Hello,

We sell survey equipment by catalogue to surveyors, roof and bridge inspectors and small engineering firms. They keep asking for an aircraft that can read a crack or a serial plate from a safe distance. Please design us a hexacopter with retracting legs and a 30x zoom camera on a three-axis gimbal. We expect to sell 100 a year.

The camera must look from level to straight down, and 130° to either side of the nose. No landing gear may cross its level line of sight in flight. Standing on its legs, the aircraft must keep the camera mount 75 mm clear of the ground in any position.

We supply the zoom block: 44 mm wide, 48 mm high, 82.5 mm long with its 42 mm barrel, 150 g, 12 V, with four M2 threads underneath on an 18 mm square. Our customers already own the packs: six cells, 22.2 V, 10 Ah, 80 x 140 x 54 mm, 1.32 kg, with an XT90 plug. A pack must change by hand.

It should fly for 12 minutes with a fifth of the pack left, in wind up to 10 m/s, and touch down at 1.5 m/s without damage. Take-off mass is 6.5 kg at most, and the span over the propeller tips 1.4 m at most. Sites are dusty, but nobody flies in rain.

It travels in an estate car, so it must come apart without tools into pieces no longer than 500 mm. A broken arm must be swapped on site by someone in a hurry, and an arm in the wrong place must show at once.

The works cost should stay under 6,000 dollars without the pack. We know you are a small mechanical workshop without composites, and tooling for the whole job can't exceed 15,000 dollars.

Regards,
Purchasing

**Design reasoning**

**What flight, landing and handling ask**

I plan for 5.5 kg at take-off, an estimate, so 54 N of weight. Three cases size the structure:
- Flight: I count on 18 N of full thrust per rotor (estimate, to be tested), 108 N in all. That is twice the weight, the reserve for wind.
- Touch-down at 1.5 m/s: ½ x 5.5 x 1.5² = 6.2 J.
- Handling: someone lifts the aircraft by one motor pod, 54 N.

**Decisions**

1. **Six 15-inch propellers on an 820 mm wheelbase.** Neighbours are 410 mm apart, so the tips clear by 29 mm and the span is 1,201 mm. With the same gaps, 18-inch propellers span 1,430 mm, over the limit. Hover takes about 35 A, so the pack gives 10 Ah x 0.8 / 35 A = 13.7 minutes. Hover power rises as diameter falls, and 13-inch propellers would leave 11.9 minutes. The motors are direct-drive outrunners of 400 W; each needs about 130 W in hover.

2. **Formed skins over a routed frame.** The body is a lens 247 mm across with six stubs. Injection tools for shells nearly 400 mm across would eat the tooling money, and composites are out. Body, lid and arms are therefore vacuum formed in ASA, with 2 mm skins (lid 1.5 mm). A phenolic laminate floor and six ribs tie belly to deck. Laminate also lets the radios work from inside, where metal would screen them.

3. **The pack goes in from above.** Its diagonal is 161 mm, so the hatch is 168 mm across. A hinged lid with a draw latch closes it. The tray stands on posts above the electronics, and the XT90 socket stands upright beside the pack, within reach of fingers.

4. **Arms that plug in.** A folding arm packs small, but its leads run through the hinge and a broken one needs soldering. Here a 30 mm spigot enters a socket in the stub, and a power connector with a signal pin mates inside the joint. A fluted collar, M40 x 0.75, draws the arm home by hand. The 20 mm nose takes the bending (18 N x 0.21 m = 3.8 N m at full thrust, and 54 N x 0.21 m = 11.3 N m when lifted by one pod), and the collar only holds it in. A 3 mm pin sits below on clockwise arms and above on anticlockwise ones, so a wrong arm finds its pin only upside down, and then its plug doesn't mate. The pin can't tell apart the three arms that turn the same way, of which one belongs at the nose and one carries a light. Colour does: the nose arms have red collars and their stubs red bands, and the lit arms and their stubs have blue bands. Lifted by one pod, the arm's waist, 35 x 24 mm, sees 7.5 N m / 965 mm³ = 8 MPa, against the 40 MPa or so of ASA.

5. **Legs that swing outward on a screw.** Folding inward, they would meet the gimbal. Each leg turns 77° to level, which puts the skids at least 15° above the camera's horizon. A servo would need a separate down-lock; an M5 screw locks itself. A raised leg needs about 0.25 N m, and the 150:1 gear motor gives 0.4 N m rated at the leg, through the screw. Lifting takes about 5.5 s.

6. **The belly plate is the landing spring.** It is 3 mm 7075 and ties both legs together. At 310 N under each skid, 119 mm outside the studs, it bends with 36.9 N m and stores about 6 J. Between its windows 58 mm of width remains: 36.9 N m / 87 mm³ = 424 MPa. That is under the 500 MPa or so of 7075, and far beyond 6061. The sum leaves out the windows' corners, the laser-cut edges and repeated landings, so the plate's life is still to be worked out. Under the retracts it narrows to 28 mm, and alone would see 310 N x 103 mm / 42 mm³ = 760 MPa there. The retract frames must carry much of that through their M2.5 screws. This joint has to be calculated before release, and the neck widened if it falls short.

7. **The nut takes the landing force.** 310 N x 65 mm is 20 N m on the leg; at 9.4 mm from the pivot, that is 2.1 kN on the bronze nut. Two steel slippers spread it in the lever's fork. The nut's journals see about 180 MPa and the screw's 3.9 mm neck 150 MPa. The screw's 303 steel yields at about 240 MPa; soft bronze yields below 180, so the nut's drawing must name a hard-drawn temper. The nut's flat back bears on the belly plate.

8. **The gimbal hangs under the centre.** Mounted 200 mm ahead, its 0.9 kg would shift the centre of mass by 33 mm and load the front motors. Twelve soft dampers carry it.

9. **A 108 mm ball.** The zoom block's rear corners lie within 51.6 mm of the ball's centre, and the ball is 53.2 mm in radius inside. Lapped seams and a bonded window shield the lens; a running gap of 0.5 mm stays round each pitch boss.

10. **One drive design for every gimbal axis.** Gears bring backlash, which 30x zoom would show, so the motors drive directly, with encoders. The ball is balanced: 0.43 kg at 1 mm off centre needs 0.004 N m against 0.07 N m rated. Yaw, roll and pitch share housing, bell and shaft, and the pitch idler uses them too. That makes 400 sets a year instead of several small batches, which serves the cost aim.

11. **Leads through hollow shafts.** Up to three 1.8 mm cables lie in a 5.5 mm bore and twist with the axes. A slip ring would cost more and add noise to the video. Pins stop yaw at 152° and roll and pitch at 92°, just past the controller's limits.

**How each family is made**

- Skins: vacuum formed ASA. The halves meet at their widest line, and the pods' flanks lean so that they release. Openings are cut afterwards.
- Floor, ribs, ledges, tray, motor and damper plates: routed laminate, with inside corners rounded or relieved for the cutter.
- Belly plate, pod covers, cover rings, propeller clamps and box ends: laser-cut aluminium.
- Sockets, spigots, collars and drive parts: turned 6061, with 7075 for the drive shafts. 
- Retract frames, levers and gimbal arms: milled.
- T-joints: the only moulded piece, in glass-filled nylon. One small tool gives slit and webs, and cores the bores, which are then cut to size.
- Control box: two sawn extrusions. A year needs only 4.5 m of each, so one run lasts for years.
- Bought: motors, propellers, speed controllers, autopilot, radios, video link, gear motors, 688 bearings, dampers, the current sensor, coloured film for the bands, connectors and fasteners.

**Power and leads**

The pack feeds a hub board with a current sensor and six outlets. A power pair and a signal lead run through each root to a speed controller behind the pod's vented cover. A fused 12 V regulator serves gimbal, video link and legs; the autopilot has its own 5 V converter.

**Order of assembly and service**

1. Bond floor, ribs and arm sockets into the lower shell; close it with the upper shell, and stick the coloured bands on its stubs.
2. Fit belly studs, posts, hub and electronics.
3. Build the arms, push them in and plug their leads into the hub.
4. Fit ledges, battery socket and tray.
5. Build legs and gimbal, and hang both on the belly plate.
6. Hang the plate on four studs with wing nuts, and join its leads.
7. Fit propellers, pack and lid.

For service, four wing nuts release legs and gimbal together, once their leads are unplugged.

**Check against the brief**

- Span 1.4 m: met, 1,201 mm.
- Mass 6.5 kg: 5.5 kg by estimate; to be weighed.
- 12 minutes with a fifth left: 13.7 by calculation; to be tested.
- Wind of 10 m/s: to be tested.
- Camera angles: met, 150° to either side, and straight down.
- Level sight clear of landing gear: only while the aircraft tilts less than 15°. The autopilot must therefore be set to cap the tilt at 12°. That leaves 3° for gusts, and 54 N x tan 12° = 11 N to hold against the wind. The wind test must be flown with that cap, and has to show that both are enough. At the widest zoom, the skids may show at the picture's top edge.
- 75 mm ground clearance, standing: met, 98 mm under the ball and 87 mm with the gimbal rolled. A hard landing briefly takes about 20 mm of it.
- Touch-down at 1.5 m/s: to be tested. The figures assume skids that slide; ground that grips them changes the load, which must be worked out for plate, nut and screw before the test.
- Zoom block and pack: both fit; the pack changes by hand.
- Compass undisturbed after a change of pack: missed. The pack's leads must run along its edge, or they disturb the compass, and the aircraft may stray into people. Before release, it needs a guide, which the model doesn't have, to hold them there with half a twist, which cancels their field, and to keep the lid from shutting while they lie elsewhere. Its shape has to be worked out from the room under the lid and from the customers' own packs, whose leads may differ in length and exit. The compass must then be checked at full thrust, with the aircraft tied down.
- Pieces under 500 mm without tools: met. The body is 433 mm high, and an arm with its propeller 420 mm at most.
- Arm swap by hand: met. Wrong arm visible: met. The pin stops an arm of the wrong sense of rotation, and among arms that turn the same way, a collar or band that doesn't match its stub shows the wrong one. The red collars also show the heading.
- Dust: to be tested. The gimbal has running gaps of 0.5 to 0.8 mm, the leg screws are open and the electronics bay is vented.
- Works cost: not costed; parts prices and workshop hours must be added up before release. Formed skins, flat laminate and the shared drive serve it.
- Tooling limit: not costed; it needs toolmakers' quotes first. Forming tools and a single small mould serve it; two extrusion dies and the drilling jigs come on top.

Trade-offs that I accept:
- Full thrust draws 105 A through a plug rated at 90 A, 120 A peak, so it is for short bursts. The autopilot is set to end them by the hub's current sensor, cutting thrust back to what 90 A gives before the plug overheats. Before release, a heating test with a full pack has to set the time.
- Each of the three gimbal motors needs a bearing spacer picked by hand.
- Liquid threadlocker cracks ASA, so screws through the skins have dry patches and a low torque.
- The twisting harness will wear; its life is to be tested.

design.py (build123d, millimetres) builds the pieces and their assembly, and ends with product, the parts list, where each made piece names the folder of its shop programs. Its other words: bodies: what moves as one, the first standing still; joins: how the copies of a body hold; joints: a tree, each at 0 in the pose drawn; stops: copies that meet at the end of a range; loops: pins that close a linkage; couples: gears, screws, belts and cables; cables: drawn only; order: each copy with the way it comes from, and how far; show: about six seconds of the product at work; yearly: how many are made in a year; spec: the ratings, loads, sizes and flows of such a product; drives: what moves each axis; tools: tool points with their payload; balances: it walks, flies, swims or balances. Part 1 of 4:

FILE: design.py
"""Hexacopter with retracting legs and a three-axis zoom camera gimbal. The nose points to -y."""
import functools
import math

from build123d import *


# Fasteners and fits
PITCH = {2: 0.4, 2.5: 0.45, 3: 0.5, 4: 0.7, 5: 0.8}
CLEAR = {2: 2.2, 2.5: 2.7, 3: 3.2, 4: 4.3}
CLOSE_HOLE = 2.6  # for the M2.5 screws that line up the gimbal's arms
SEAT_PLAY = 0.02  # round a dowel or bearing that is set in retaining compound
CORNER_RELIEF = 1.1
SEAT_D = {2: 4.2, 2.5: 5}  # counterbores
FINE_PITCH = 0.75
BOND = 0.05  # glue line
LEAD = 0.3  # lead-in chamfer

# Shell; heights count from the crease between its halves
WHEELBASE = 820
ARMS = 6
CREASE_Z = 357
SKIN = 2
DOME_R = 138
DOME_DROP = 62
DECK_Z = 36
BELLY_Z = 39
BELLY_ROUND = 5
HATCH_D = 168
STUB_D = 40
STUB_ROOT_D = 48
STUB_ROOT_X = 118
STUB_STRAIGHT_X = 176
STUB_BLEND = 20

# Lid, with the flats that carry hinge and latch; places on a flat count uphill from its middle
LID_SKIN = 1.5
LID_GAP = 0.1
LID_LAND = 0.7  # no feather edge
LID_RIM_T = 1.5
LATCH_TILT = 48
HINGE_TILT = 45
FLAT_DEPTH = 1.4
FLAT_R = 21
LEAF_T = 1
HINGE_PIN = (2.2, 2.2)  # uphill, above the flat
HINGE_SHELL_HOLES = [(-8, -6), (8, -6)]
HINGE_LID_HOLES = [(-8, 11), (8, 11)]
LID_OPEN = 105
LATCH_PIN = (-9.5, 2.6)
LATCH_HOLES = [(0, -15), (0, 4)]
KEEPER_HOLES = [(-4.2, 16.6), (4.2, 16.6)]
LATCH_OPEN = 70

FLOOR_D = 182
FLOOR_T = 2
FLOOR_WINDOWS = [(0, 38, 20), (0, -1, 12)]  # x, y, diameter
BELLY_VENTS = [(33, -62), (-74, 0), (-34, 64), (34, 64)]  # air enters beside video link and regulator, and leaves behind the hub
BELLY_SLOT = (22, 4, 7)  # length, width, pitch
RIB_R = 85.5
RIB_W = 36
RIB_WAIST = 26
RIB_T = 2
RIB_TAB = 8
LEDGE_R = 75
LEDGE_W = 14
LEDGE_T = 3
LEDGE_ARC = 100
LEDGE_POST_ANGLE = 22
LEDGE_POST_H = 24
LEDGE_LUG_W = 8
TRAY_POST_ANGLE = 48
TRAY_T = 2
TRAY_W = 96
TRAY_BAR = (112, 20)
BATTERY = (80, 140, 54)
BATTERY_PAD = (26, 20, 15)
STRAP_Y = 31
STRAP_W = 20
STRAP_SLOT = 4.2
HUB_AT = (0, 38)
HUB_D = 60
HUB_T = 1.6
HUB_POST_H = 6
HUB_POST_STUD = 6
HUB_POST_THREAD = 4.8
HUB_SCREW_PCD = 50
HUB_OUTLET_R = 19
HUB_LEADS = (4.4, 13)
HUB_LEAD_D = 3.8
HUB_TAP = (-12, -7, 4.8, 1.6)  # the regulator's leads: x, y, pitch, hole
HUB_PINS = (4, 3.6, 2.7)  # behind a socket's back, to its side, diameter
CABLE_HOLES = [(-52, 22), (52, 22)]
CABLE_HOLE_D = 11

# Bought electronics, as sizes and places
AUTOPILOT, AUTOPILOT_AT = (39, 58, 17), (0, -40)
VIDEO_LINK, VIDEO_LINK_AT = (32, 50, 16), (49.5, -18)
REGULATOR, REGULATOR_AT = (24, 30, 12), (-50, -6)
RECEIVER, RECEIVER_AT = (26, 16, 8), (-44, -36)
CURRENT_SENSOR, CURRENT_SENSOR_AT = (12, 8, 3), (0, 41)  # on the hub board
LEG_CONTROL, LEG_CONTROL_AT = (20, 16, 8), (-35, -58)
SATELLITE_D, SATELLITE_H = 48, 12
ANTENNA = (12, 46, 1)
ARMING, ARMING_AT = (8, 16), (75, -18)  # thread and length of the button under the belly
XT90, MAIN_PLUG_X = (21, 10, 21), 62
XT90_FLANGE = (35, 13.5, 3)  # between its holes, from the socket's back, thickness
XT90_GRIP = 18
PACK_LEAD_ANGLE, PACK_LEAD_LAY = 240, 5.6  # the way the pack's leads leave their plug, and their pitch
XT60 = (15.6, 8, 16)
XT30, GIMBAL_PLUG_AT = (10.2, 6.4, 12), (0, -55)
LEG_PLUG, LEG_PLUG_AT = (6, 4, 10), (32, -6)

# Arm root; lengths count outward from the middle of the collar
COLLAR_X = 200
COLLAR_D = 43
COLLAR_W = 7
COLLAR_GAP = 0.2
COLLAR_LIP = 1.3
COLLAR_FLUTES = (24, 4, 0.4)  # count, diameter, depth
ROOT_THREAD_D = 40  # M40 x 0.75
ROOT_FACE = 1
ROOT_BORE = 30
ROOT_KEY, ROOT_KEY_Z = (3, 6), -6.5  # a radial pin, which finds its slot before plug and thread meet
ROOT_KEY_TURNS = (0, 180)  # below on clockwise arms, above on anticlockwise ones
KEY_SLOT = (3.05, 1.5)  # width, flare of its mouth
SOCKET_L = 24
SOCKET_LIP = 1.5
SPIGOT_L = 20
SPIGOT_NOSE = 19
SPIGOT_BORE = 25
SPIGOT_SHOULDER = 4
SPIGOT_FLANGE_D = 38.6
NOSE_RELIEF = (28.8, 4)  # diameter and width, under the tips of the stub screws
O_RING, O_RING_Z, O_RING_GROOVE = (27, 1.5), -2, (27.6, 2)
LOCK_RING = (34.5, 1)  # an O-ring that the collar's lip squeezes by a fifth, so that the collar can't run back
ROOT_PLUG = (15.6, 8, 20)  # XT60I
PLUG_HOLDER_T = 3
ROOT_SCREW_X = 14
COLOUR_BAND, COLOUR_BAND_X = (6, 0.2), 7.5  # width and thickness; between the collar and the screws on either side

# Arm and pod
DIHEDRAL = 5
ARM_KINK_X = 14
ARM_CUFF_X = 22
ARM_WAIST_L = 49
ARM_WIDTH = 35
ARM_DEPTH = 24
ARM_NECK_DEPTH = 26
ARM_STEP = 7
ARM_SECTIONS = 25
POD_X = 199
POD_R = 37
POD_BELOW = (-36, 32.5, 11)  # height over the seam, radius, lean of the flank
POD_CHEEK = (-8, 36.5, 5.5)
POD_ABOVE = (34, 26, -32)
POD_TOP_Z = 402
POD_TOP_ROUND = 4
POD_DEPTH = 24
POD_SLOPE = 13
POD_BOTTOM_ROUND = 6.5
POD_BLEND = 11
POD_MOUTH_D = 48
POD_HATCH_D = 45
COVER_D = 55
COVER_T = 1
COVER_PCD = 50
COVER_RING_T = 3
MOTOR_PLATE_Z = 373
MOTOR_PLATE_T = 2.5
MOTOR_PLATE_D = 69.6
POD_RIB_Y = 15
POD_RIB_TAB = 12
POD_RIB_FOOT = (15, 19.4, 23.5)  # along the cover ring: the toe's two sides, the shoulder's end
POD_RIB_ARCH = 8
MOTOR_PCD = 25
MOTOR_D = 46
MOTOR_H = 29.5
ESC = (36, 22, 9)
LIGHT, LIGHT_X = (27, 12, 7), 8
LIGHT_HOLE_D, LIGHT_HOLE_Y = 3.5, 14
LIGHT_FUSE = (10, 3, 3)
PROP_D = 381  # 15 inch
PROP_HUB = (22, 4)
PROP_SCREWS = 12
PROP_ROWS = [(17, 3.8, 0), (22, 3.4, 9), (30, 2.9, 18), (35, 2.5, 18), (36, 2.2, 15.5), (34, 2, 13), (31, 1.7, 11), (27, 1.5, 9.5), (23, 1.3, 8.3), (18, 1.1, 7.4), (7, 0.8, 6.7)]  # chord, thickness, twist
PROP_ANGLES = [88, 170, 10, 87, 142, 45]
CLAMP_T = 1.5

# Belly plate; it ties the two legs, and is the spring that they land on
PLATE_Z = 296
PLATE_T = 3
PLATE = (140, 124)
BEAM = (258, 28)
STUDS = (62, 50)
POST_D = 8
WING_NUT_ANGLES = [20, 100, 55, 0]
WAVE_WASHER = (4.3, 9, 0.5)

# Retracts and legs; places count from the pivot, x outward
PIVOT_X = 116
PIVOT_Z = 282
LEG_LEAN = 13.5
LEG_LIFT = 77
DRIVE_Z = 8
DRIVE_ANGLE = 32  # of the lever's slot from upright, with the leg down
RETRACT_X = (-60, 15)
RETRACT_HALF = 13
RETRACT_LOBE = 7.5
RETRACT_ROOM = (-14.1, 10.5, 8.2)  # from, to, depth
RETRACT_TIES = [(12.8, 10.8), (-57.5, 4)]
RETRACT_MOUNTS = [(9, 10.6), (-56.5, 10.6)]
RETRACT_THREAD = 5.8
GEAR_MOTOR, GEAR_MOTOR_X = (24, 12, 10), -30  # N20
GEARBOX_SCREW = (-36.5, 10.5)
SCREW_D = 5
SCREW_HUB = (-27.3, -17.1, 8)  # from, to, diameter
SCREW_TIP_X = 9.5
SET_SCREW_X = -23.5
SET_SCREW_L = 3
# A landing at 1.5 m/s on sliding skids puts 20 N m on a leg and 2.1 kN on its nut: 180 MPa in the journals, 150 in the screw,
# and under 80 on the flats of slippers, nut and hub.
NUT_W = 8
NUT_BACK_GAP = 0.03
JOURNAL_D = 5
TRUNNION_D = 3
SLIPPER = (7, 4.1)  # square, thickness
PIVOT_D = 4
PIVOT_L = 26
BUSH_BORE = 4.03
BUSH = (6, 8, 0.8)  # seat, flange, its thickness
LEVER_W = 16.2
LEVER_NECK = 9
LEVER_HUB_R = 6.5
LEVER_FORK_W = 17
LEVER_REACH = 13.7
SLEEVE = (17, 44, 21)  # from, to, diameter
SLEEVE_FLOOR = 3
SLEEVE_BOLT = 34
TUBE_WALL = 1
LEG_D = 18
LEG_TUBE_L = 248
SKID_D = 14
SKID_L = 350
TEE_WALL = 1.8
TEE_H = 26
TEE_L = 48
TEE_WEB = 2.2
TEE_SLIT = 1.6
TEE_DRAFT = 0.55
TEE_BOLTS = (15.8, 14)
CAP = (25, 31, 22)  # diameter, length, depth of the bore

MOUNT_Z = 256
MOUNT_T = 3
MOUNT_RECESS = 1.5
CARRIER_Z = 239.5
PILLARS = (44, 53)
PILLAR_H = 30
DISC_D = 38
DISC_RIM = 1.2
MOUNT_ARM_W = 13
DAMPER_R = 11
DAMPER_D = 14.5
DAMPER_NECK = 7
BOX = (48, 45, 19)
BOX_WALL = 1.2
BOX_LID_PLAY = 0.6  # between two extrusions
BOX_CORNER = 6
BOX_ROUND = 2.5
BOX_END_T = 1.5
BOX_THREAD = 5.5
BOX_SCREWS = (20.3, 12)
CONTROL_BOARD = (45.2, 44.6, 1.6)
BOARD_SLOT, BOARD_SLOT_Y = (12, 6.5), 1  # passes the harness plugs
HARNESS_SOCKETS = {"yaw": (11.5, 5.4), "roll": (-11.5, -1), "pitch": (11.5, -1), "ball": (-11.5, 5.4)}
HEADER_Y = -18.5
HEADER_PITCH = 2.54
HEADER_TAIL = 4.3  # from its face to the first row of holes
HEADER_HOLE_D = 1
HARNESS_HOLE_D = 8
FLANGE = (50, 63, 3)
FLANGE_SCREW_Y = 27
FLANGE_LUG = (28, 25.2, 3.6)  # width, reach, height

# Gimbal drive, alike on all axes
DRIVE_D = 40
HOUSING_L = 12.5
HOUSING_BORE = 30.4
HOUSING_DEPTH = 10
HOUSING_PCD = 34
HOUSING_THREAD = 6.6
HOUSING_WALL = 1.2
HOUSING_BOSS_W = 5
HOUSING_PORT_Z = 6.8
PORT_D = 5.2
VENT_D = 3.5
VENT_R = 12.8
BEARING = (8, 16, 5)  # 688
FRONT_BEARING_Z = 17.5
# The spacer between the inner rings is shorter than the land between the outer ones, by the pair's axial play and a light preload.
PRELOAD = 0.09  # for clearance MC3; spacers are picked to suit each pair
STOP_R = 8.8
STOP_LUG = (6.2, 1.8)  # width, height
STOP_PIN, STOP_PIN_SEAT = (2, 4), 1.98
STOP_ANGLES = {"yaw": [270], "roll": [210, 330], "pitch": [210, 330]}  # the pins meet the lug at 152 degrees of yaw, and 92 of roll and pitch
STATOR = (19, 32, 8)
STATOR_Z = 14.5
WINDING_END = 1.4
BELL_Z = 13.3
DRIVE_L = 27.5
BELL_BORE = 37.6
BELL_FLOOR = 3
BELL_PCD = 22
SHAFT_BORE = 5.5
HARNESS_D = 1.8  # nine or ten 32 AWG wires in a sleeve
SHAFT_HEAD_D = 10
SHAFT_FLANGE = (13, 1)
SHAFT_NUT_T = 2.5
SHAFT_NUT_AF, SHAFT_NUT_FACE = 10, 9.8
MAGNET = (7, 11, 2.5)
MAGNET_Z = 5
SENSOR_R = 7.4  # to the angle sensor's middle
ENCODER_D = 29.6
ENCODER_FLAT = 11  # lets the harness by
ENCODER_HOLE_D = 6.3
ENCODER_Z = 2.4
STATOR_SOCKET_Y = -11.4
SENSOR_BOARD_T = 1.6
ENCODER_SCREW_R = 12
PILOT_H = 0.6
SEAM = (0.5, 0.3, 2.4)  # width and depth of the drives' rings, and their place from the edge

# Gimbal arms; places count from the yaw axis, at the height of the ball's centre
BALL_Z = 152
BALL_Y = -16
GIMBAL_W = 123
GIMBAL_BACK = 80
ARM_W = 18
HEAD_Z = (65.5, 69.5)  # raised until the pitch bosses pass under it at full roll
HEAD_SEAT = 1
HEAD = (38, 30)
REAR_ARM_SLOPE = 30
REAR_ARM_KNEE = (56, 41)
REAR_ARM_FOOT = (70.5, 20.5)
CHANNEL_W = 10
HEAD_GROOVE = (6, 2.3)  # width, depth
HEAD_GROOVE_L = 16  # to the centre of its end, which leaves a wall under the sloping back
ROLL_COVER_T = 5
ROLL_TAB_Z = 28
ROLL_SCREW_Z = 23
ARM_SCREWS = 5.5
YOKE_BAR = (76, 5.5)
YOKE_HUB_D = 30
YOKE_THREAD = 6
LINK_T = 3
LINK_FOOT = (4.5, 13, 4)  # from, to, thickness
LINK_SHOULDER = 1.5
LINK_SCREW_Y = 8
BOSS_COVER_T = 3
BOSS_TAB = 28

# Ball; places count from its centre
BALL_R = 54
BALL_WALL = 0.8
BAND = 32.5
BALL_FACE = 45.3
BALL_FACE_T = 4.3
BALL_RING = (46.5, 6)  # radius, width
BALL_RING_RELIEF = (51.2, 48)  # radius, length
BALL_LAP = (52.2, 0.8)
BALL_SCREWS = (28, 41)
BALL_SCREW_SEAT = 3
CAP_FACE = 48
CAP_RING_R = 34.6
CAP_SCREWS = (21.5, 30.7)
CAP_SCREW_SEAT = 2.2
CAP_POCKET = (38.6, 4)
BEZEL_THREAD_D = 47  # M47 x 0.75
BEZEL_D = 57
BEZEL_H = 2.7
BEZEL_FLANGE_T = (0.8, 1.6)  # at its rim, and at the lip
BEZEL_LIP = 1.5
BEZEL_BREAK = 0.3  # on the edges that a hand meets
WINDOW = (45, 1.5)
FRAME_T = 3
CAMERA = (44, 48, -22, 40)  # width, height, front, back
BARREL = (42, -42.5)
VIDEO_BOARD = (32, 32, 5)
CRADLE_T = 4.5
CRADLE_THREAD = 5.5
CRADLE_NOSE_W = 28
CRADLE_SCREW_Y = 10
CRADLE_PIN, CRADLE_PIN_Y = (2, 5), 5
CRADLE_FRONT_X = 8
CAMERA_SCREWS = (9, 9)
TRIM = (21, 31.5, 11)  # radii, thickness
TRIM_ARC = (88, 110)  # from, span
TRIM_SCREW_R = (23.7, 28.8)
IMU_BOARD, IMU_Y, IMU_SCREW_X = (26, 18), -27, 9.5
IMU_SOCKET = (0, -5.2)

UP = (Align.CENTER, Align.CENTER, Align.MIN)
DOWN = (Align.CENTER, Align.CENTER, Align.MAX)
CUT = Mode.SUBTRACT
FLIP = Rot(180, 0, 0)


def sin(degrees):
    return math.sin(math.radians(degrees))


def cos(degrees):
    return math.cos(math.radians(degrees))


def tan(degrees):
    return math.tan(math.radians(degrees))


def polar(radius, angle):
    return radius * cos(angle), radius * sin(angle)


def leg_of(hypotenuse, other):
    return math.sqrt(hypotenuse**2 - other**2)


def ring_of(diameter, count, start=0):
    return [polar(diameter / 2, start + 360 / count * k) for k in range(count)]


def corners(x, y):
    return [(x, y), (-x, y), (-x, -y), (x, -y)]


def on(plane, points, height=0):
    """Places at a height over points of a plane."""
    base = plane.location if isinstance(plane, Plane) else plane
    return [base * Pos(x, y, height) for x, y in points]


def facing(point, direction):
    return Plane(point, z_dir=direction).location


def drill(places, diameter, depth):
    """Holes that run down from each place."""
    with Locations(*places):
        Cylinder(diameter / 2, depth, align=DOWN, mode=CUT)


def tap(places, size, depth):
    """Blind threads, each with its core hole three pitches deeper."""
    drill(places, size, depth)
    drill(places, size - PITCH[size], depth + 3 * PITCH[size])


def counterbore(places, size, seat, depth):
    drill(places, CLEAR[size], depth)
    drill(places, SEAT_D[size], seat)


def relieve(x, y, toward):
    """Frees an inside corner of a sketch from the cutter's radius; toward is the angle that halves its opening."""
    dx, dy = polar(CORNER_RELIEF - 0.1, toward)
    with Locations((x + dx, y + dy)):
        Circle(CORNER_RELIEF, mode=CUT)


def section(*points):
    """Half the section of a round piece, from (radius, z) points; a third number is the radius of an arc that ends there."""
    with BuildSketch(Plane.XZ) as half:
        with BuildLine():
            for a, b in zip(points, points[1:] + points[:1]):
                if len(b) > 2:
                    RadiusArc(a[:2], b[:2], b[2])
                else:
                    Line(a[:2], b)
        make_face()
    return half.sketch


def sleeve(bore, outside, length):
    with BuildPart() as ring:
        Cylinder(outside / 2, length, align=UP)
        Cylinder(bore / 2, length, align=UP, mode=CUT)
    return ring.part


# ---------------------------------------------------------------- shell

ARM_ANGLES = [360 / ARMS * k for k in range(ARMS)]
SHELL_END = COLLAR_W / 2 + COLLAR_GAP
STUB_END_X = COLLAR_X - SHELL_END
DOME_CENTRE = Vector(0, 0, -DOME_DROP)
FLOOR_Z = CREASE_Z - BELLY_Z + SKIN + FLOOR_T
LEDGE_POSTS = corners(*polar(LEDGE_R, LEDGE_POST_ANGLE))
TRAY_POSTS = corners(*polar(LEDGE_R, TRAY_POST_ANGLE))
SOCKET_POSTS = [(MAIN_PLUG_X, side * XT90_FLANGE[0] / 2) for side in (1, -1)]
BELLY_SLOTS = [(k * BELLY_SLOT[2] - x, y) for x, y in BELLY_VENTS for k in (-1, 0, 1)]  # belly up
ARMING_HOLE, ARMING_HOLE_D = (-ARMING_AT[0], ARMING_AT[1]), ARMING[0] + 0.2
HUB_HOLES = ring_of(HUB_SCREW_PCD, 3, 30)
HUB_POSTS = [(HUB_AT[0] + x, HUB_AT[1] + y) for x, y in HUB_HOLES]
FLOOR_SCREWS = HUB_POSTS + LEDGE_POSTS + TRAY_POSTS
ALONG_X = Rot(0, 90, 0)


def root_screws(x, angles=(45, 135, 225, 315)):
    """Places of the radial screws round the x axis, on the skin."""
    return [Pos(x, 0, 0) * Rot(angle - 90, 0, 0) * Pos(0, 0, STUB_D / 2) for angle in angles]


STUB_HOLES = [Rot(0, 0, angle) * place for angle in ARM_ANGLES for place in root_screws(COLLAR_X - ROOT_SCREW_X, (45, 135))]


def shell_flat(tilt, side, wall=0):
    """The flat on the dome at the nose (side -1) or the tail (side 1); its y runs uphill."""
    normal = Vector(0, side * sin(tilt), cos(tilt))
    return Plane(DOME_CENTRE + normal * (DOME_R - FLAT_DEPTH - wall), x_dir=(-side, 0, 0), z_dir=normal)


LATCH_FLAT, HINGE_FLAT = shell_flat(LATCH_TILT, -1), shell_flat(HINGE_TILT, 1)
SHELL_FITTINGS = on(HINGE_FLAT, HINGE_SHELL_HOLES) + on(LATCH_FLAT, LATCH_HOLES)
LID_FITTINGS = on(HINGE_FLAT, HINGE_LID_HOLES) + on(LATCH_FLAT, KEEPER_HOLES)


@functools.cache
def half_lens(wall, reach):
    """Half of the body, a wall inside the skin, with six stubs that run out to reach."""
    flare_r = ((STUB_STRAIGHT_X - STUB_ROOT_X) ** 2 + (STUB_ROOT_D - STUB_D) ** 2 / 4) / (STUB_ROOT_D - STUB_D)
    with BuildPart() as stub:
        with BuildSketch(Plane.XZ):
            with BuildLine():
                straight = Line((reach, wall - STUB_D / 2), (STUB_STRAIGHT_X, wall - STUB_D / 2))
                flare = JernArc(straight @ 1, (-1, 0), flare_r + wall, 12)
                Polyline(flare @ 1, ((flare @ 1).X, 0), (reach, 0), straight @ 0)
            make_face()
        revolve(axis=Axis.X)
    with BuildPart() as lens:
        with Locations(DOME_CENTRE):
            Sphere(DOME_R - wall, rotation=(0, 0, 180 / ARMS))
        with PolarLocations(0, ARMS):
            add(stub.part)
        fillet(lens.edges().filter_by(GeomType.BSPLINE), STUB_BLEND + wall)
        split(bisect_by=Plane.XY, keep=Keep.TOP)
    return lens.part


def cut_flats(wall):
    with Locations(shell_flat(LATCH_TILT, -1, wall), shell_flat(HINGE_TILT, 1, wall)):
        Cylinder(FLAT_R, 2 * FLAT_DEPTH, align=UP, mode=CUT)


def upper_form(wall, reach):
    with BuildPart() as form:
        add(half_lens(wall, reach))
        split(bisect_by=Plane.XY.offset(DECK_Z - wall), keep=Keep.BOTTOM)
        cut_flats(wall)
    return form.part


def lower_form(wall, reach):
    with BuildPart() as form:
        add(half_lens(wall, reach))
        split(bisect_by=Plane.XY.offset(BELLY_Z - wall), keep=Keep.BOTTOM)
        fillet(form.faces().filter_by(Plane.XY).sort_by(Axis.Z)[-1].edges(), BELLY_ROUND - wall)
    return form.part


def lid_form(wall, foot=DECK_Z + LID_GAP):
    with BuildPart() as form:
        with Locations(DOME_CENTRE):
            Sphere(DOME_R - wall)
        split(bisect_by=Plane.XY.offset(foot), keep=Keep.TOP)
        cut_flats(wall)
    return form.part


def make_upper_shell():
    with BuildPart() as shell:
        add(upper_form(0, STUB_END_X))
        add(upper_form(SKIN, STUB_END_X + 1), mode=CUT)
        drill([(0, 0, DECK_Z)], HATCH_D, 2 * SKIN)
        drill(STUB_HOLES, CLEAR[2.5], 2 * SKIN)
        drill(SHELL_FITTINGS, CLEAR[2], 2 * SKIN)
    return shell.part


def make_lower_shell():
    """Belly up, as it is formed."""
    belly = Plane.XY.offset(BELLY_Z)
    with BuildPart() as shell:
        add(lower_form(0, STUB_END_X))
        add(lower_form(SKIN, STUB_END_X + 1), mode=CUT)
        drill(STUB_HOLES, CLEAR[2.5], 2 * SKIN)
        drill(on(belly, corners(*STUDS)), CLEAR[4], 2 * SKIN)
        drill(on(belly, FLOOR_SCREWS), CLEAR[3], 2 * SKIN)
        drill(on(belly, CABLE_HOLES), CABLE_HOLE_D, 2 * SKIN)
        drill(on(belly, [ARMING_HOLE]), ARMING_HOLE_D, 2 * SKIN)
        with BuildSketch(belly):
            with Locations(*BELLY_SLOTS):
                SlotOverall(*BELLY_SLOT[:2], rotation=90)
        extrude(amount=-2 * SKIN, mode=CUT)
    return shell.part


def make_lid():
    """Its edge is trimmed back to a land."""
    with BuildPart() as lid:
        add(lid_form(0))
        extrude(offset(lid.faces().sort_by(Axis.Z)[0], -LID_LAND, mode=Mode.PRIVATE), DOME_R, dir=(0, 0, 1), mode=Mode.INTERSECT)
        add(lid_form(LID_SKIN), mode=CUT)
        drill(LID_FITTINGS, CLEAR[2], 2 * LID_SKIN)
    return lid.part


LID_RIM_R = leg_of(DOME_R - LID_SKIN - BOND, DOME_DROP + DECK_Z + LID_GAP + LEAD)
LID_RIM_FLAT = 90


def make_lid_rim():
    """Stiffens the lid's edge; bevelled to the dome, and flatted at hinge and latch."""
    bevel = LID_RIM_T - LEAD
    with BuildPart() as rim:
        revolve(section((HATCH_D / 2, 0), (LID_RIM_R, 0), (LID_RIM_R, LEAD), (LID_RIM_R - bevel - BOND, LID_RIM_T), (HATCH_D / 2, LID_RIM_T)))
        Box(2 * DOME_R, 2 * LID_RIM_FLAT, LID_RIM_T, align=UP, mode=Mode.INTERSECT)
    return rim.part


def make_floor():
    with BuildPart() as floor:
        with BuildSketch():
            Circle(FLOOR_D / 2)
            with PolarLocations(RIB_R, ARMS, 180 / ARMS):
                SlotCenterToCenter(RIB_TAB, RIB_T + 0.2, rotation=90, mode=CUT)
            for x, y, diameter in FLOOR_WINDOWS + [(x, y, CABLE_HOLE_D) for x, y in CABLE_HOLES] + [(*ARMING_AT, ARMING_HOLE_D)]:
                with Locations((x, y)):
                    Circle(diameter / 2, mode=CUT)
            with Locations(*BELLY_VENTS):
                RectangleRounded(2 * BELLY_SLOT[2] + BELLY_SLOT[1] + 2, BELLY_SLOT[0] + 2, 3, mode=CUT)
        extrude(amount=-FLOOR_T)
        drill(corners(*STUDS), CLEAR[4], FLOOR_T)
        drill(FLOOR_SCREWS, CLEAR[3], FLOOR_T)
    return floor.part


RIB_H = CREASE_Z + DECK_Z - SKIN - BOND - FLOOR_Z


def make_wall_rib():
    """A windowed strut from the floor, in which its tab stands, to the deck."""
    with BuildPart() as rib:
        with BuildSketch():
            with Locations((0, RIB_H / 2)):
                Rectangle(RIB_W, RIB_H)
                with GridLocations(RIB_WAIST + 20, 0, 2, 1):
                    RectangleRounded(20, RIB_H - 12, 5, mode=CUT)
                with GridLocations(0, 21, 1, 3):
                    RectangleRounded(RIB_WAIST - 10, 16, 2, mode=CUT)
            Rectangle(RIB_TAB, 2 * FLOOR_T - 0.4)
            with Locations((-RIB_TAB / 2 - 1.1, 0), (RIB_TAB / 2 + 1.1, 0)):
                Circle(1.1, mode=CUT)
        extrude(amount=RIB_T)
    return rib.part


def make_ledge():
    """Notched over the belly studs, for the driver; two lugs take the posts of the battery's socket."""
    with BuildPart() as ledge:
        with BuildSketch():
            SlotArc(CenterArc((0, 0), LEDGE_R, -LEDGE_ARC / 2, LEDGE_ARC, mode=Mode.PRIVATE), LEDGE_W)
            with Locations(*[(x + LEDGE_LUG_W / 2, y) for x, y in SOCKET_POSTS]):
                SlotCenterToCenter(LEDGE_LUG_W, LEDGE_LUG_W)
            offset(amount=2.5)
            offset(amount=-2.5)
            with Locations(*corners(*STUDS)):
                Circle(4, mode=CUT)
        extrude(amount=-LEDGE_T)
        drill([p for p in LEDGE_POSTS + TRAY_POSTS + SOCKET_POSTS if p[0] > 0], CLEAR[3], LEDGE_T)
    return ledge.part


def make_battery_tray():
    """Screwed down on a post beside each corner of the pack; the straps stay threaded in its slots."""
    with BuildPart() as tray:
        with BuildSketch():
            Rectangle(TRAY_W, BATTERY[1])
            with GridLocations(0, 2 * TRAY_POSTS[0][1], 1, 2):
                RectangleRounded(*TRAY_BAR, 4)
            offset(amount=3)
            offset(amount=-3)
            Circle(LEDGE_R + LEDGE_W / 2, mode=Mode.INTERSECT)
            with GridLocations(34, 44, 2, 3):
                RectangleRounded(24, 32, 5, mode=CUT)
            with Locations(*corners((BATTERY[0] + STRAP_SLOT) / 2, STRAP_Y)):
                SlotCenterToCenter(STRAP_W, STRAP_SLOT, rotation=90, mode=CUT)
        extrude(amount=-TRAY_T)
        drill(TRAY_POSTS, CLEAR[3], TRAY_T)
    return tray.part


HUB_TAP_HOLES = [(HUB_TAP[0], HUB_TAP[1] + side * HUB_TAP[2] / 2) for side in (1, -1)]


def make_hub_board():
    with BuildPart() as board:
        Cylinder(HUB_D / 2, HUB_T, align=UP)
        top, (behind, aside, pin_d) = Pos(0, 0, HUB_T), HUB_PINS
        drill(on(top, HUB_HOLES), CLEAR[3], HUB_T)
        drill(on(top, corners(*HUB_LEADS)[:2]), HUB_LEAD_D, HUB_T)
        drill(on(top, HUB_TAP_HOLES), HUB_TAP[3], HUB_T)
        drill([top * Rot(0, 0, angle) * Pos(HUB_OUTLET_R + behind, side * aside) for angle in ARM_ANGLES for side in (1, -1)], pin_d, HUB_T)
    return board.part


# ---------------------------------------------------------------- arm

# The arm's own frame lies in its seam, which rises by the dihedral; LEVEL leads from it to the collar's middle, upright.
LEVEL = Rot(0, DIHEDRAL, 0) * Pos(-ARM_KINK_X, 0, 0)
MOTOR_X = WHEELBASE / 2 - COLLAR_X
POD_TOP = LEVEL * Pos(MOTOR_X, 0, POD_TOP_Z - CREASE_Z)
POD_BOTTOM = Pos(POD_X, 0, -POD_DEPTH) * Rot(0, DIHEDRAL - POD_SLOPE, 0) * FLIP
POD_OFFSET = ARM_KINK_X + POD_X * cos(DIHEDRAL) - MOTOR_X
COVER_HOLES = ring_of(COVER_PCD, 3, 180)
MOTOR_HOLES = ring_of(MOTOR_PCD, 4, 45)
PROP_HOLES = [(-PROP_SCREWS / 2, 0), (PROP_SCREWS / 2, 0)]
ROOT_D = STUB_D - 2 * SKIN - 2 * BOND
ROOT_SCREW_PLACES = [ALONG_X.inverse() * place for place in root_screws(0)]


def arm_section(x):
    """Width and depth of the arm: it leaves the round cuff in an S-curve, and deepens a little toward the pod."""
    t = min((x - ARM_CUFF_X) / ARM_WAIST_L, 1)
    cuff = 1 - t * t * (3 - 2 * t)
    depth = ARM_DEPTH + (ARM_NECK_DEPTH - ARM_DEPTH) * ((x - ARM_CUFF_X) / (POD_X - ARM_CUFF_X)) ** 2
    return ARM_WIDTH + (STUB_D - ARM_WIDTH) * cuff, depth + (STUB_D - depth) * cuff


def arm_form(wall, past=0):
    """The arm with its pod, a wall inside the skin; the root runs past its end."""
    rows = [POD_BELOW, POD_CHEEK, (0, POD_R, 0), POD_ABOVE]
    with BuildPart() as pod:
        with BuildSketch(Plane.XZ):
            with BuildLine():
                flank = Spline(*[(POD_X + r - wall / cos(lean), z) for z, r, lean in rows], tangents=[(sin(lean), cos(lean)) for _, _, lean in rows])
                Polyline(flank @ 1, (POD_X, POD_ABOVE[0]), (POD_X, POD_BELOW[0]), flank @ 0)
            make_face()
        revolve(axis=Axis((POD_X, 0, 0), (0, 0, 1)))
        for end, radius in ((POD_TOP, POD_TOP_ROUND), (POD_BOTTOM, POD_BOTTOM_ROUND)):
            plane = Plane(end).offset(-wall)
            split(bisect_by=plane, keep=Keep.BOTTOM)
            fillet(pod.faces().filter_by(plane)[0].edges(), radius - wall)
    root = Plane(LEVEL * Plane.YZ.location)
    with BuildPart() as arm:
        for k in range(ARM_SECTIONS):
            x = ARM_CUFF_X + k * ARM_STEP
            width, depth = arm_section(x)
            with BuildSketch(Plane.YZ.offset(x - ARM_KINK_X) if k else root.offset(x)):
                Ellipse(width / 2 - wall, depth / 2 - wall)
        loft()
        add(pod.part)
        fillet([e for e in arm.edges() if abs(e.bounding_box().center().X - POD_X + POD_R) < POD_BLEND], POD_BLEND + wall)
        with BuildSketch(root.offset(ARM_CUFF_X)):
            Circle(STUB_D / 2 - wall)
        extrude(amount=SHELL_END - past - ARM_CUFF_X)
    return arm.part


@functools.cache
def arm_skin():
    with BuildPart() as skin:
        add(arm_form(0))
        add(arm_form(SKIN, 1), mode=CUT)
    return skin.part


ARM_TOP_HOLES = [LEVEL * place for place in root_screws(ROOT_SCREW_X, (45, 135))]
ARM_BOTTOM_HOLES = [LEVEL * place for place in root_screws(ROOT_SCREW_X, (225, 315))]


def make_arm_top():
    with BuildPart() as half:
        add(arm_skin())
        split(bisect_by=Plane.XY, keep=Keep.TOP)
        drill([POD_TOP * Pos(0, 0, 1)], POD_MOUTH_D, 3 * SKIN)
        drill(ARM_TOP_HOLES, CLEAR[2.5], 2 * SKIN)
    return half.part


def make_arm_bottom():
    with BuildPart() as half:
        add(arm_skin())
        split(bisect_by=Plane.XY, keep=Keep.BOTTOM)
        drill([POD_BOTTOM], POD_HATCH_D, 2 * SKIN)
        drill(on(POD_BOTTOM, COVER_HOLES), CLEAR[2], 2 * SKIN)
        drill(ARM_BOTTOM_HOLES, CLEAR[2.5], 2 * SKIN)
    return half.part


def socket_section():
    bore, body, head, neck, seat = ROOT_BORE / 2, ROOT_D / 2, ROOT_THREAD_D / 2, BOND - SHELL_END, SOCKET_LIP - SOCKET_L
    return section((bore - SOCKET_LIP, -SOCKET_L), (body - LEAD, -SOCKET_L), (body, LEAD - SOCKET_L), (body, neck), (head, neck), (head, ROOT_FACE - 0.5),
                   (head - 0.5, ROOT_FACE), (bore + 0.4, ROOT_FACE), (bore, ROOT_FACE - 1), (bore, seat), (bore - SOCKET_LIP, seat))


KEY_HOLE = facing((ROOT_D / 2, 0, ROOT_KEY_Z), (1, 0, 0))


def make_arm_socket():
    with BuildPart() as socket:
        revolve(socket_section())
        drill([Pos(0, 0, -ROOT_SCREW_X) * place for place in ROOT_SCREW_PLACES], 2.5, STUB_D / 4)
        drill([KEY_HOLE], ROOT_KEY[0] + SEAT_PLAY, ROOT_KEY[1])
    return socket.part


FLANGE_END = COLLAR_W / 2 - COLLAR_LIP
NOSE_GROOVES = [(-ROOT_SCREW_X, *NOSE_RELIEF), (O_RING_Z, *O_RING_GROOVE)]  # place, diameter, width
KEY_SLOT_END = ROOT_KEY_Z + 0.5


def spigot_section():
    bore, nose, body, flange, lock = SPIGOT_BORE / 2, ROOT_BORE / 2 - 0.02, ROOT_D / 2, SPIGOT_FLANGE_D / 2, LOCK_RING[0] / 2
    grooves = [point for z, d, w in NOSE_GROOVES for point in ((nose, z - w / 2), (d / 2, z - w / 2), (d / 2, z + w / 2), (nose, z + w / 2))]
    return section((bore, -SPIGOT_NOSE), (nose - 0.5, -SPIGOT_NOSE), (nose, 1 - SPIGOT_NOSE), *grooves, (nose, ROOT_FACE), (flange, ROOT_FACE), (flange, FLANGE_END),
                   (lock, FLANGE_END), (lock, COLLAR_W / 2), (body, COLLAR_W / 2), (body, SPIGOT_L - LEAD), (body - LEAD, SPIGOT_L),
                   (ROOT_BORE / 2 + LEAD, SPIGOT_L), (ROOT_BORE / 2, SPIGOT_L - LEAD), (ROOT_BORE / 2, SPIGOT_SHOULDER), (bore, SPIGOT_SHOULDER))


def make_arm_spigot():
    """Its long nose takes the arm's bending and its slot the twist; the collar only holds it in."""
    width, flare = KEY_SLOT
    with BuildPart() as spigot:
        revolve(spigot_section())
        drill([Pos(0, 0, ROOT_SCREW_X) * place for place in ROOT_SCREW_PLACES], 2.5, STUB_D / 4)
        with BuildSketch(Plane.YZ):
            with Locations((0, -SPIGOT_NOSE)):
                SlotCenterToCenter(2 * (SPIGOT_NOSE + KEY_SLOT_END), width, rotation=90)
                RegularPolygon(width / 2 + flare, 4)
        extrude(amount=ROOT_BORE, mode=CUT)
    return spigot.part


COLLAR_RELIEF = (ROOT_THREAD_D + 0.2, 1.6)
FLUTE_PCD = COLLAR_D + COLLAR_FLUTES[1] - 2 * COLLAR_FLUTES[2]


def collar_section():
    outside, thread, lip, half, relief = COLLAR_D / 2, ROOT_THREAD_D / 2, ROOT_D / 2 + 0.1, COLLAR_W / 2, FLANGE_END - COLLAR_RELIEF[1]
    return section((thread, -half), (outside - 0.5, -half), (outside, 0.5 - half), (outside, half - 0.5), (outside - 0.5, half), (lip, half), (lip, FLANGE_END + LEAD),
                   (lip + LEAD, FLANGE_END), (COLLAR_RELIEF[0] / 2, FLANGE_END), (COLLAR_RELIEF[0] / 2, relief), (thread, relief))


def make_collar():
    """Fluted for the hand."""
    with BuildPart() as collar:
        revolve(collar_section())
        drill(on(Pos(0, 0, COLLAR_W / 2), ring_of(FLUTE_PCD, COLLAR_FLUTES[0])), COLLAR_FLUTES[1], COLLAR_W)
    return collar.part


def make_plug_holder():
    """A bulkhead in socket and spigot for each half of the arm's connector; the halves are bonded in while mated."""
    width, height = ROOT_PLUG[0] + 2 * BOND, ROOT_PLUG[1] + 2 * BOND
    with BuildPart() as holder:
        with BuildSketch():
            Circle(ROOT_BORE / 2 - BOND)
            Rectangle(height, width, mode=CUT)
            for k, corner in enumerate(corners(height / 2, width / 2)):
                relieve(*corner, 225 + 90 * k)
        extrude(amount=PLUG_HOLDER_T)
    return holder.part


def make_motor_plate():
    """Sits on the two pod ribs, whose tabs centre and clock it, and is bonded across the pod's seam; the notch lets the phase leads down."""
    with BuildPart() as plate:
        with BuildSketch():
            with Locations((POD_OFFSET, 0)):
                Circle(MOTOR_PLATE_D / 2)
            with Locations((-MOTOR_PLATE_D / 2, 0)):
                RectangleRounded(28, 22, 4, mode=CUT)
            Circle(5, mode=CUT)
            with Locations(*[(POD_OFFSET + x, y) for x, y in ring_of(50, 6)[:3] + ring_of(50, 6)[4:]]):
                Circle(5.5, mode=CUT)
            with Locations((POD_OFFSET, POD_RIB_Y), (POD_OFFSET, -POD_RIB_Y)):
                SlotCenterToCenter(POD_RIB_TAB - 0.6, MOTOR_PLATE_T + 2 * BOND, mode=CUT)
        extrude(amount=-MOTOR_PLATE_T)
        drill(MOTOR_HOLES, CLEAR[3], MOTOR_PLATE_T)
    return plate.part


MOTOR_SEAT = Pos(MOTOR_X, 0, MOTOR_PLATE_Z + MOTOR_PLATE_T - CREASE_Z)
RING_TOP = ((LEVEL * MOTOR_SEAT).inverse() * POD_BOTTOM * Pos(0, 0, -SKIN - COVER_RING_T)).position


def make_pod_rib():
    """An arch beside the speed controller: it stands in the sloping cover ring, and holds the motor plate level."""
    (inner, toe, end), top, depth = POD_RIB_FOOT, -MOTOR_PLATE_T, COVER_RING_T - 0.2
    ring = Pos(RING_TOP.X, RING_TOP.Z) * Rot(0, 0, POD_SLOPE)
    left, right = ((ring * Pos(side * end, 0)).position for side in (-1, 1))
    with BuildPart() as rib:
        with BuildSketch():
            Polygon((left.X, left.Y), (right.X, right.Y), (right.X, top), (left.X, top), align=None)
            with Locations((POD_OFFSET, top)):
                Rectangle(POD_RIB_TAB, 2 * MOTOR_PLATE_T - 0.4)
                for side in (1, -1):
                    relieve(side * POD_RIB_TAB / 2, 0, 90 - 45 * side)
            with Locations(ring):
                Rectangle(2 * toe, 2 * depth)
                RectangleRounded(2 * inner, 2 * POD_RIB_ARCH, 4, mode=CUT)
                for side in (1, -1):
                    relieve(side * toe, 0, 45 * side - 90)
        extrude(amount=MOTOR_PLATE_T)
    return rib.part


COVER_THREADS = on(Pos(0, 0, COVER_RING_T), COVER_HOLES)


def make_cover_ring():
    """Notched for the toes of the pod ribs."""
    with BuildPart() as ring:
        add(sleeve(POD_HATCH_D, COVER_D, COVER_RING_T))
        with GridLocations(0, 2 * POD_RIB_Y, 1, 2):
            Box(2 * (POD_RIB_FOOT[1] + BOND), MOTOR_PLATE_T + 0.2, COVER_RING_T, align=UP, mode=CUT)
        drill(COVER_THREADS, 2, COVER_RING_T)
    return ring.part


def make_pod_cover():
    """Vented, and the speed controller's heat sink; a round vent takes the grommet of a light's lead."""
    with BuildPart() as cover:
        with BuildSketch():
            Circle(COVER_D / 2)
            with GridLocations(0, 37, 1, 2):
                SlotOverall(16, 2.4, mode=CUT)
            with GridLocations(18, 2 * LIGHT_HOLE_Y, 2, 2):
                SlotOverall(10, 2.4, mode=CUT)
            with GridLocations(0, 2 * LIGHT_HOLE_Y, 1, 2):
                Circle(LIGHT_HOLE_D / 2, mode=CUT)
            with Locations(*COVER_HOLES):
                Circle(CLEAR[2] / 2, mode=CUT)
        extrude(amount=COVER_T)
    return cover.part


def make_prop_clamp():
    with BuildPart() as clamp:
        with BuildSketch():
            SlotCenterToCenter(PROP_SCREWS, 9)
            Circle(2.1, mode=CUT)
            with Locations(*PROP_HOLES):
                Circle(CLEAR[3] / 2, mode=CUT)
        extrude(amount=CLAMP_T)
    return clamp.part


# ---------------------------------------------------------------- belly plate and legs

POST_H = CREASE_Z - BELLY_Z - PLATE_Z - PLATE_T
RETRACT_TOP = PLATE_Z - PIVOT_Z
NUT_X = DRIVE_Z * tan(DRIVE_ANGLE)
NUT_UP_X = DRIVE_Z * tan(DRIVE_ANGLE - LEG_LIFT)
RETRACT_SCREWS = [(side * (PIVOT_X + x), way * y) for side in (1, -1) for x, y in RETRACT_MOUNTS for way in (1, -1)]
LEG_L = (PIVOT_Z - CAP[0] / 2) / cos(LEG_LEAN)


RETRACT_HOLES = on(Pos(0, 0, PLATE_T), RETRACT_SCREWS)


def make_belly_plate():
    with BuildPart() as plate:
        with BuildSketch() as outline:
            Rectangle(*PLATE)
            Rectangle(*BEAM)
            fillet(outline.vertices().filter_by(lambda v: abs(v.X) < BEAM[0] / 2 - 1), 8)
            fillet(outline.vertices().filter_by(lambda v: abs(v.X) > BEAM[0] / 2 - 1), 2)
            with GridLocations(0, 36, 1, 3):
                RectangleRounded(58, 22, 8, mode=CUT)
            for places, size in ((STUDS, 4), (PILLARS, 3)):
                with Locations(*corners(*places)):
                    Circle(CLEAR[size] / 2, mode=CUT)
        extrude(amount=PLATE_T)
        drill(RETRACT_HOLES, CLEAR[2.5], PLATE_T)
    return plate.part


def post_section():
    r = POST_D / 2
    return section((2, 0), (r - LEAD, 0), (r, LEAD), (r, POST_H - LEAD), (r - LEAD, POST_H), (2, POST_H))


def make_belly_post():
    with BuildPart() as post:
        revolve(post_section())
    return post.part


def retract_mounts(side):
    return [Pos(x, side * y, RETRACT_TOP) for x, y in RETRACT_MOUNTS]


def retract_half():
    """The half toward -y, with pockets for gear motor, lead screw and lever."""
    (inner, outer), (start, end, depth), (length, width, height) = RETRACT_X, RETRACT_ROOM, GEAR_MOTOR
    with BuildPart() as half:
        with BuildSketch(Plane.XZ) as outline:
            with BuildLine():
                lobe = CenterArc((0, 0), RETRACT_LOBE, 240, 80)
                Polyline(lobe @ 1, (outer, RETRACT_LOBE - 1), (outer, RETRACT_TOP), (inner, RETRACT_TOP), (inner, 0.5), (start - 4, 0.5), lobe @ 0)
            make_face()
            fillet(outline.vertices().filter_by(lambda v: abs(v.X - start + 4) < 0.1), 8)
            fillet(outline.vertices().filter_by(lambda v: v.X > outer - 0.1 or v.X < inner + 0.1), 1.5)
        extrude(amount=RETRACT_HALF)
        with BuildSketch(Plane.XZ):
            Polygon((start, RETRACT_TOP), (start, -RETRACT_TOP), (outer, -RETRACT_TOP), (outer, RETRACT_LOBE - 1), (end, RETRACT_LOBE - 1), (end, RETRACT_TOP), align=None)
            Circle(-start - 0.1)
        extrude(amount=depth + BOND, mode=CUT)
        with BuildSketch(Plane.XZ):
            with Locations((GEAR_MOTOR_X - length / 2, DRIVE_Z)):
                Rectangle(length + 0.2, height + 0.1)
                with GridLocations(0, height - 2.1, 1, 2):
                    SlotCenterToCenter(length + 0.2, 2.2)
        extrude(amount=width / 2 + BOND, mode=CUT)
        with BuildSketch(Plane.XZ):
            with Locations(((SCREW_HUB[0] + SCREW_HUB[1]) / 2, DRIVE_Z)):
                RectangleRounded(SCREW_HUB[1] - SCREW_HUB[0] + 0.1, SCREW_HUB[2] + 2.4, 1.1)
        extrude(amount=SCREW_HUB[2] / 2 + 0.5, mode=CUT)
        with BuildSketch(Plane.XZ):
            with Locations(((SCREW_HUB[1] + start) / 2, DRIVE_Z)):
                Rectangle(start - SCREW_HUB[1] + 2, SCREW_D + 0.4)
        extrude(amount=SCREW_D / 2 + 0.2, mode=CUT)
        with BuildSketch(Plane.XZ):
            with Locations(((GEAR_MOTOR_X + SCREW_HUB[0]) / 2, DRIVE_Z)):
                Rectangle(SCREW_HUB[0] - GEAR_MOTOR_X + 2, 4.4)
            with Locations((inner + 3, DRIVE_Z + 0.5)):
                Rectangle(8, 3.4)
        extrude(amount=2.2, mode=CUT)
        with BuildSketch(Plane.XZ):
            with Locations(((NUT_X + NUT_UP_X) / 2, DRIVE_Z)):
                SlotCenterToCenter(NUT_X - NUT_UP_X, TRUNNION_D + 0.06)
            Circle(BUSH[0] / 2)
        extrude(amount=RETRACT_HALF, mode=CUT)
        tap(retract_mounts(-1), 2.5, RETRACT_THREAD)
    return half.part


def make_retract_front():
    with BuildPart() as half:
        add(retract_half())
        drill(on(Plane.XZ, RETRACT_TIES, RETRACT_HALF), CLEAR[2], RETRACT_HALF)
        drill(on(Plane.XZ, [GEARBOX_SCREW], RETRACT_HALF), 2.5, RETRACT_HALF)
    return half.part


def make_retract_rear():
    with BuildPart() as half:
        add(mirror(retract_half(), Plane.XZ, mode=Mode.PRIVATE))
        tap(on(Plane.XZ, RETRACT_TIES), 2, 7.8)
    return half.part


SCREW_HUB_L = SCREW_HUB[1] - SCREW_HUB[0]
SCREW_L = SCREW_TIP_X - SCREW_HUB[0]
SCREW_BORE = (3.05, 7.6)
SCREW_RELIEF = (3.9, 2)


def lead_screw_section():
    r, bore, neck = SCREW_HUB[2] / 2, SCREW_BORE[0] / 2, SCREW_HUB_L + SCREW_RELIEF[1]
    return section((bore, 0), (r - LEAD, 0), (r, LEAD), (r, SCREW_HUB_L), (SCREW_RELIEF[0] / 2, SCREW_HUB_L), (SCREW_RELIEF[0] / 2, neck), (SCREW_D / 2, neck),
                   (SCREW_D / 2, SCREW_L - 0.6), (SCREW_D / 2 - 0.6, SCREW_L), (0, SCREW_L), (0, SCREW_BORE[1]), (bore, SCREW_BORE[1]))


SET_SCREW_HOLE = facing((-SCREW_HUB[2] / 2, 0, SET_SCREW_X - SCREW_HUB[0]), (-1, 0, 0))


def make_lead_screw():
    """M5, self-locking, which holds the leg down; its hub takes the gear motor's shaft, and the thrust both ways."""
    with BuildPart() as screw:
        revolve(lead_screw_section())
        drill([SET_SCREW_HOLE], 2, SCREW_HUB[2] / 2)
    return screw.part


NUT_BACK = RETRACT_TOP - DRIVE_Z - NUT_BACK_GAP


def drive_nut_section():
    body, journal, pin, step = math.hypot(NUT_BACK, NUT_W / 2) + LEAD, JOURNAL_D / 2 - 0.015, TRUNNION_D / 2 - 0.01, LEVER_W / 2
    half = [(body, NUT_W / 2), (journal, NUT_W / 2), (journal, step - LEAD), (journal - LEAD, step), (pin, step), (pin, RETRACT_HALF - LEAD), (pin - LEAD, RETRACT_HALF), (0, RETRACT_HALF)]
    return section(*[(r, -z) for r, z in half[::-1]], *half)


NUT_HOLE = facing((NUT_W / 2, 0, 0), (1, 0, 0))


def make_drive_nut():
    """Its journals carry the slippers and its pins run in the frame's slots; in a landing its flat back bears on the belly plate."""
    with BuildPart() as nut:
        revolve(drive_nut_section())
        with Locations((0, NUT_BACK, 0)):
            Box(NUT_W, NUT_BACK + NUT_W / 2, 2 * RETRACT_HALF, align=(Align.CENTER, Align.MAX, Align.CENTER), mode=Mode.INTERSECT)
        drill([NUT_HOLE], SCREW_D, NUT_W)
    return nut.part

def make_slipper():
    """Turns on the nut's journal, and slides flat in the lever's fork."""
    side, thickness = SLIPPER
    with BuildPart() as slipper:
        with BuildSketch():
            RectangleRounded(side, side, 1)
            Circle(JOURNAL_D / 2, mode=CUT)
        extrude(amount=thickness / 2, both=True)
    return slipper.part


BUSH_L = RETRACT_HALF - RETRACT_ROOM[2] - BOND


def bush_section():
    bore, seat, flange = BUSH_BORE / 2, BUSH[0] / 2 - 0.015, BUSH[1] / 2
    return section((bore, -BUSH_L), (seat - LEAD, -BUSH_L), (seat, LEAD - BUSH_L), (seat, 0), (flange, 0), (flange, BUSH[2]), (bore, BUSH[2]))


def make_pivot_bush():
    """Bonded, so that its reamed bore keeps its size."""
    with BuildPart() as bush:
        revolve(bush_section())
    return bush.part


LEVER_SLOT_ANGLE = 90 - LEG_LEAN - DRIVE_ANGLE
LEVER_GAP, LEVER_GAP_Z = NUT_W + 0.2, -5.5
LEVER_SLOT_ROOT = DRIVE_Z - SLIPPER[0] / 2 - 0.5
PIVOT_SEAT = PIVOT_D + SEAT_PLAY
SLEEVE_HOLE = facing((0, -SLEEVE[2] / 2, -SLEEVE_BOLT), (0, -1, 0))


def sleeve_section():
    (start, end, diameter), bore = SLEEVE, LEG_D / 2 + 0.05
    return section((0, -start), (diameter / 2, -start), (diameter / 2, LEAD - end), (diameter / 2 - LEAD, -end), (bore + LEAD, -end), (bore, LEAD - end),
                   (bore, -start - SLEEVE_FLOOR), (0, -start - SLEEVE_FLOOR))


def make_leg_lever():
    """The leg's sleeve, with two forked ears that straddle the drive nut; the pivot pin is bonded, so that it doesn't strain them."""
    with BuildPart() as lever:
        with BuildSketch(Plane.XZ):
            with Locations(Rot(0, 0, LEVER_SLOT_ANGLE)):
                flank = [polar(LEVER_HUB_R, -110), (LEVER_SLOT_ROOT, -LEVER_FORK_W / 2), (LEVER_REACH, -LEVER_FORK_W / 2)]
                Polygon(*flank, *[(u, -v) for u, v in flank[::-1]], align=None)
            Circle(LEVER_REACH, mode=Mode.INTERSECT)
            Circle(LEVER_HUB_R)
            Rectangle(LEVER_NECK, SLEEVE[0], align=(Align.CENTER, Align.MAX))
            offset(amount=2.2)
            offset(amount=-2.2)
            with Locations(Rot(0, 0, LEVER_SLOT_ANGLE) * Pos(LEVER_SLOT_ROOT, 0)):
                RectangleRounded(LEVER_REACH, SLIPPER[0] + 0.04, 1.55, align=(Align.MIN, Align.CENTER), mode=CUT)
            Circle(PIVOT_SEAT / 2, mode=CUT)
        extrude(amount=LEVER_W / 2, both=True)
        with Locations((0, 0, LEVER_GAP_Z)):
            Box(3 * LEVER_REACH, LEVER_GAP, 2 * LEVER_REACH, align=UP, mode=CUT)
        revolve(sleeve_section())
        drill([SLEEVE_HOLE], CLEAR[2.5], SLEEVE[2])
    return lever.part


LEG_BOLT_HOLE = facing((0, -LEG_D / 2, SLEEVE[0] + SLEEVE_FLOOR - SLEEVE_BOLT), (0, -1, 0))


def make_leg_tube():
    with BuildPart() as tube:
        Cylinder(LEG_D / 2, LEG_TUBE_L, align=DOWN)
        drill([(0, 0)], LEG_D - 2 * TUBE_WALL, LEG_TUBE_L)
        drill([LEG_BOLT_HOLE], CLEAR[2.5], LEG_D)
    return tube.part


def make_skid_tube():
    with BuildPart() as tube:
        Cylinder(SKID_D / 2, SKID_L)
        Cylinder(SKID_D / 2 - TUBE_WALL, SKID_L, mode=CUT)
    return tube.part


TEE_HOLES = [(-TEE_BOLTS[0], TEE_BOLTS[1]), TEE_BOLTS]
TEE_SEAT = SKID_D / 2 + 0.8
TEE_FACE = TEE_SLIT / 2 + TEE_WEB


def tee_form():
    leg, skid = LEG_D / 2 + TEE_WALL, SKID_D / 2 + TEE_WALL
    with BuildPart() as tee:
        Cylinder(skid, TEE_L, rotation=(0, 90, 0))
        with BuildSketch(Plane.XZ.offset(-SKID_D / 2 + 1.5)):
            Circle(leg)
        extrude(amount=SKID_D / 2 - 1.5 - TEE_H)
        with BuildSketch():
            Polygon((-TEE_L / 2, 0), (TEE_L / 2, 0), (TEE_L / 2, skid), (TEE_L / 2 - 4, TEE_H - 7), (leg, TEE_H), (-leg, TEE_H), (4 - TEE_L / 2, TEE_H - 7), (-TEE_L / 2, skid), align=None)
        extrude(amount=TEE_FACE)
        with BuildSketch():
            with Locations((0, (TEE_H - skid - 1) / 2)):
                Rectangle(TEE_L, TEE_H + skid + 1)
        extrude(amount=leg + 1, taper=1, mode=Mode.INTERSECT)
        mirror(about=Plane.XY)
    return tee.part


def tee_slit(reach):
    """It widens from the skid's axis up, for the mould's blade."""
    with BuildPart() as slit:
        with BuildSketch(Plane.YZ):
            with BuildLine():
                Polyline(*[(y, side * (TEE_SLIT / 2 + (y - TEE_H) * tan(TEE_DRAFT))) for y, side in ((0, 1), (0, -1), (reach, -1), (reach, 1))], close=True)
            make_face()
        extrude(amount=TEE_L / 2, both=True)
    return slit.part


def make_tee_joint():
    """Holds the skid (along x) and the leg (along y); two bolts draw its slit shut."""
    with BuildPart() as tee:
        add(tee_form())
        Cylinder(SKID_D / 2, TEE_L, rotation=(0, 90, 0), mode=CUT)
        drill([facing((0, TEE_H, 0), (0, 1, 0))], LEG_D, TEE_H - TEE_SEAT)
        add(tee_slit(TEE_H), mode=CUT)
        drill(on(Pos(0, 0, TEE_FACE), TEE_HOLES), CLEAR[2.5], 2 * TEE_FACE)
    return tee.part


# ---------------------------------------------------------------- gimbal mount

DAMPERS = [(x + math.copysign(1, x) * dx, y + dy) for x, y in corners(*PILLARS) for dx, dy in ring_of(2 * DAMPER_R, 3)]
DAMPER_H = MOUNT_Z - MOUNT_T - (CARRIER_Z + MOUNT_T - MOUNT_RECESS)
FLANGE_HOLES = [(0, FLANGE_SCREW_Y), (0, -FLANGE_SCREW_Y)]
BOX_PORTS = [(x, BOX[2] / 2 + z) for x, z in corners(BOX[0] / 2 - BOX_CORNER / 2, BOX[2] / 2 - BOX_CORNER / 2)]
HOUSING_HOLES = ring_of(HOUSING_PCD, 4, 45)
BELL_HOLES = ring_of(BELL_PCD, 4, 45)
ENCODER_HOLES = [(-ENCODER_SCREW_R, 0), (ENCODER_SCREW_R, 0)]


def damper_discs(centres):
    """Recesses and holes of the discs that the dampers button into."""
    drill(centres, DISC_D - 2 * DISC_RIM, MOUNT_RECESS)
    for x, y in centres:
        out = 0 if x >= 0 else 180
        drill([(x + dx, y + dy) for dx, dy in ring_of(2 * DAMPER_R, 3, out)], DAMPER_NECK, MOUNT_T)
        drill([(x + dx, y + dy) for dx, dy in ring_of(2 * DAMPER_R + 2, 3, out + 60)], 6, MOUNT_T)
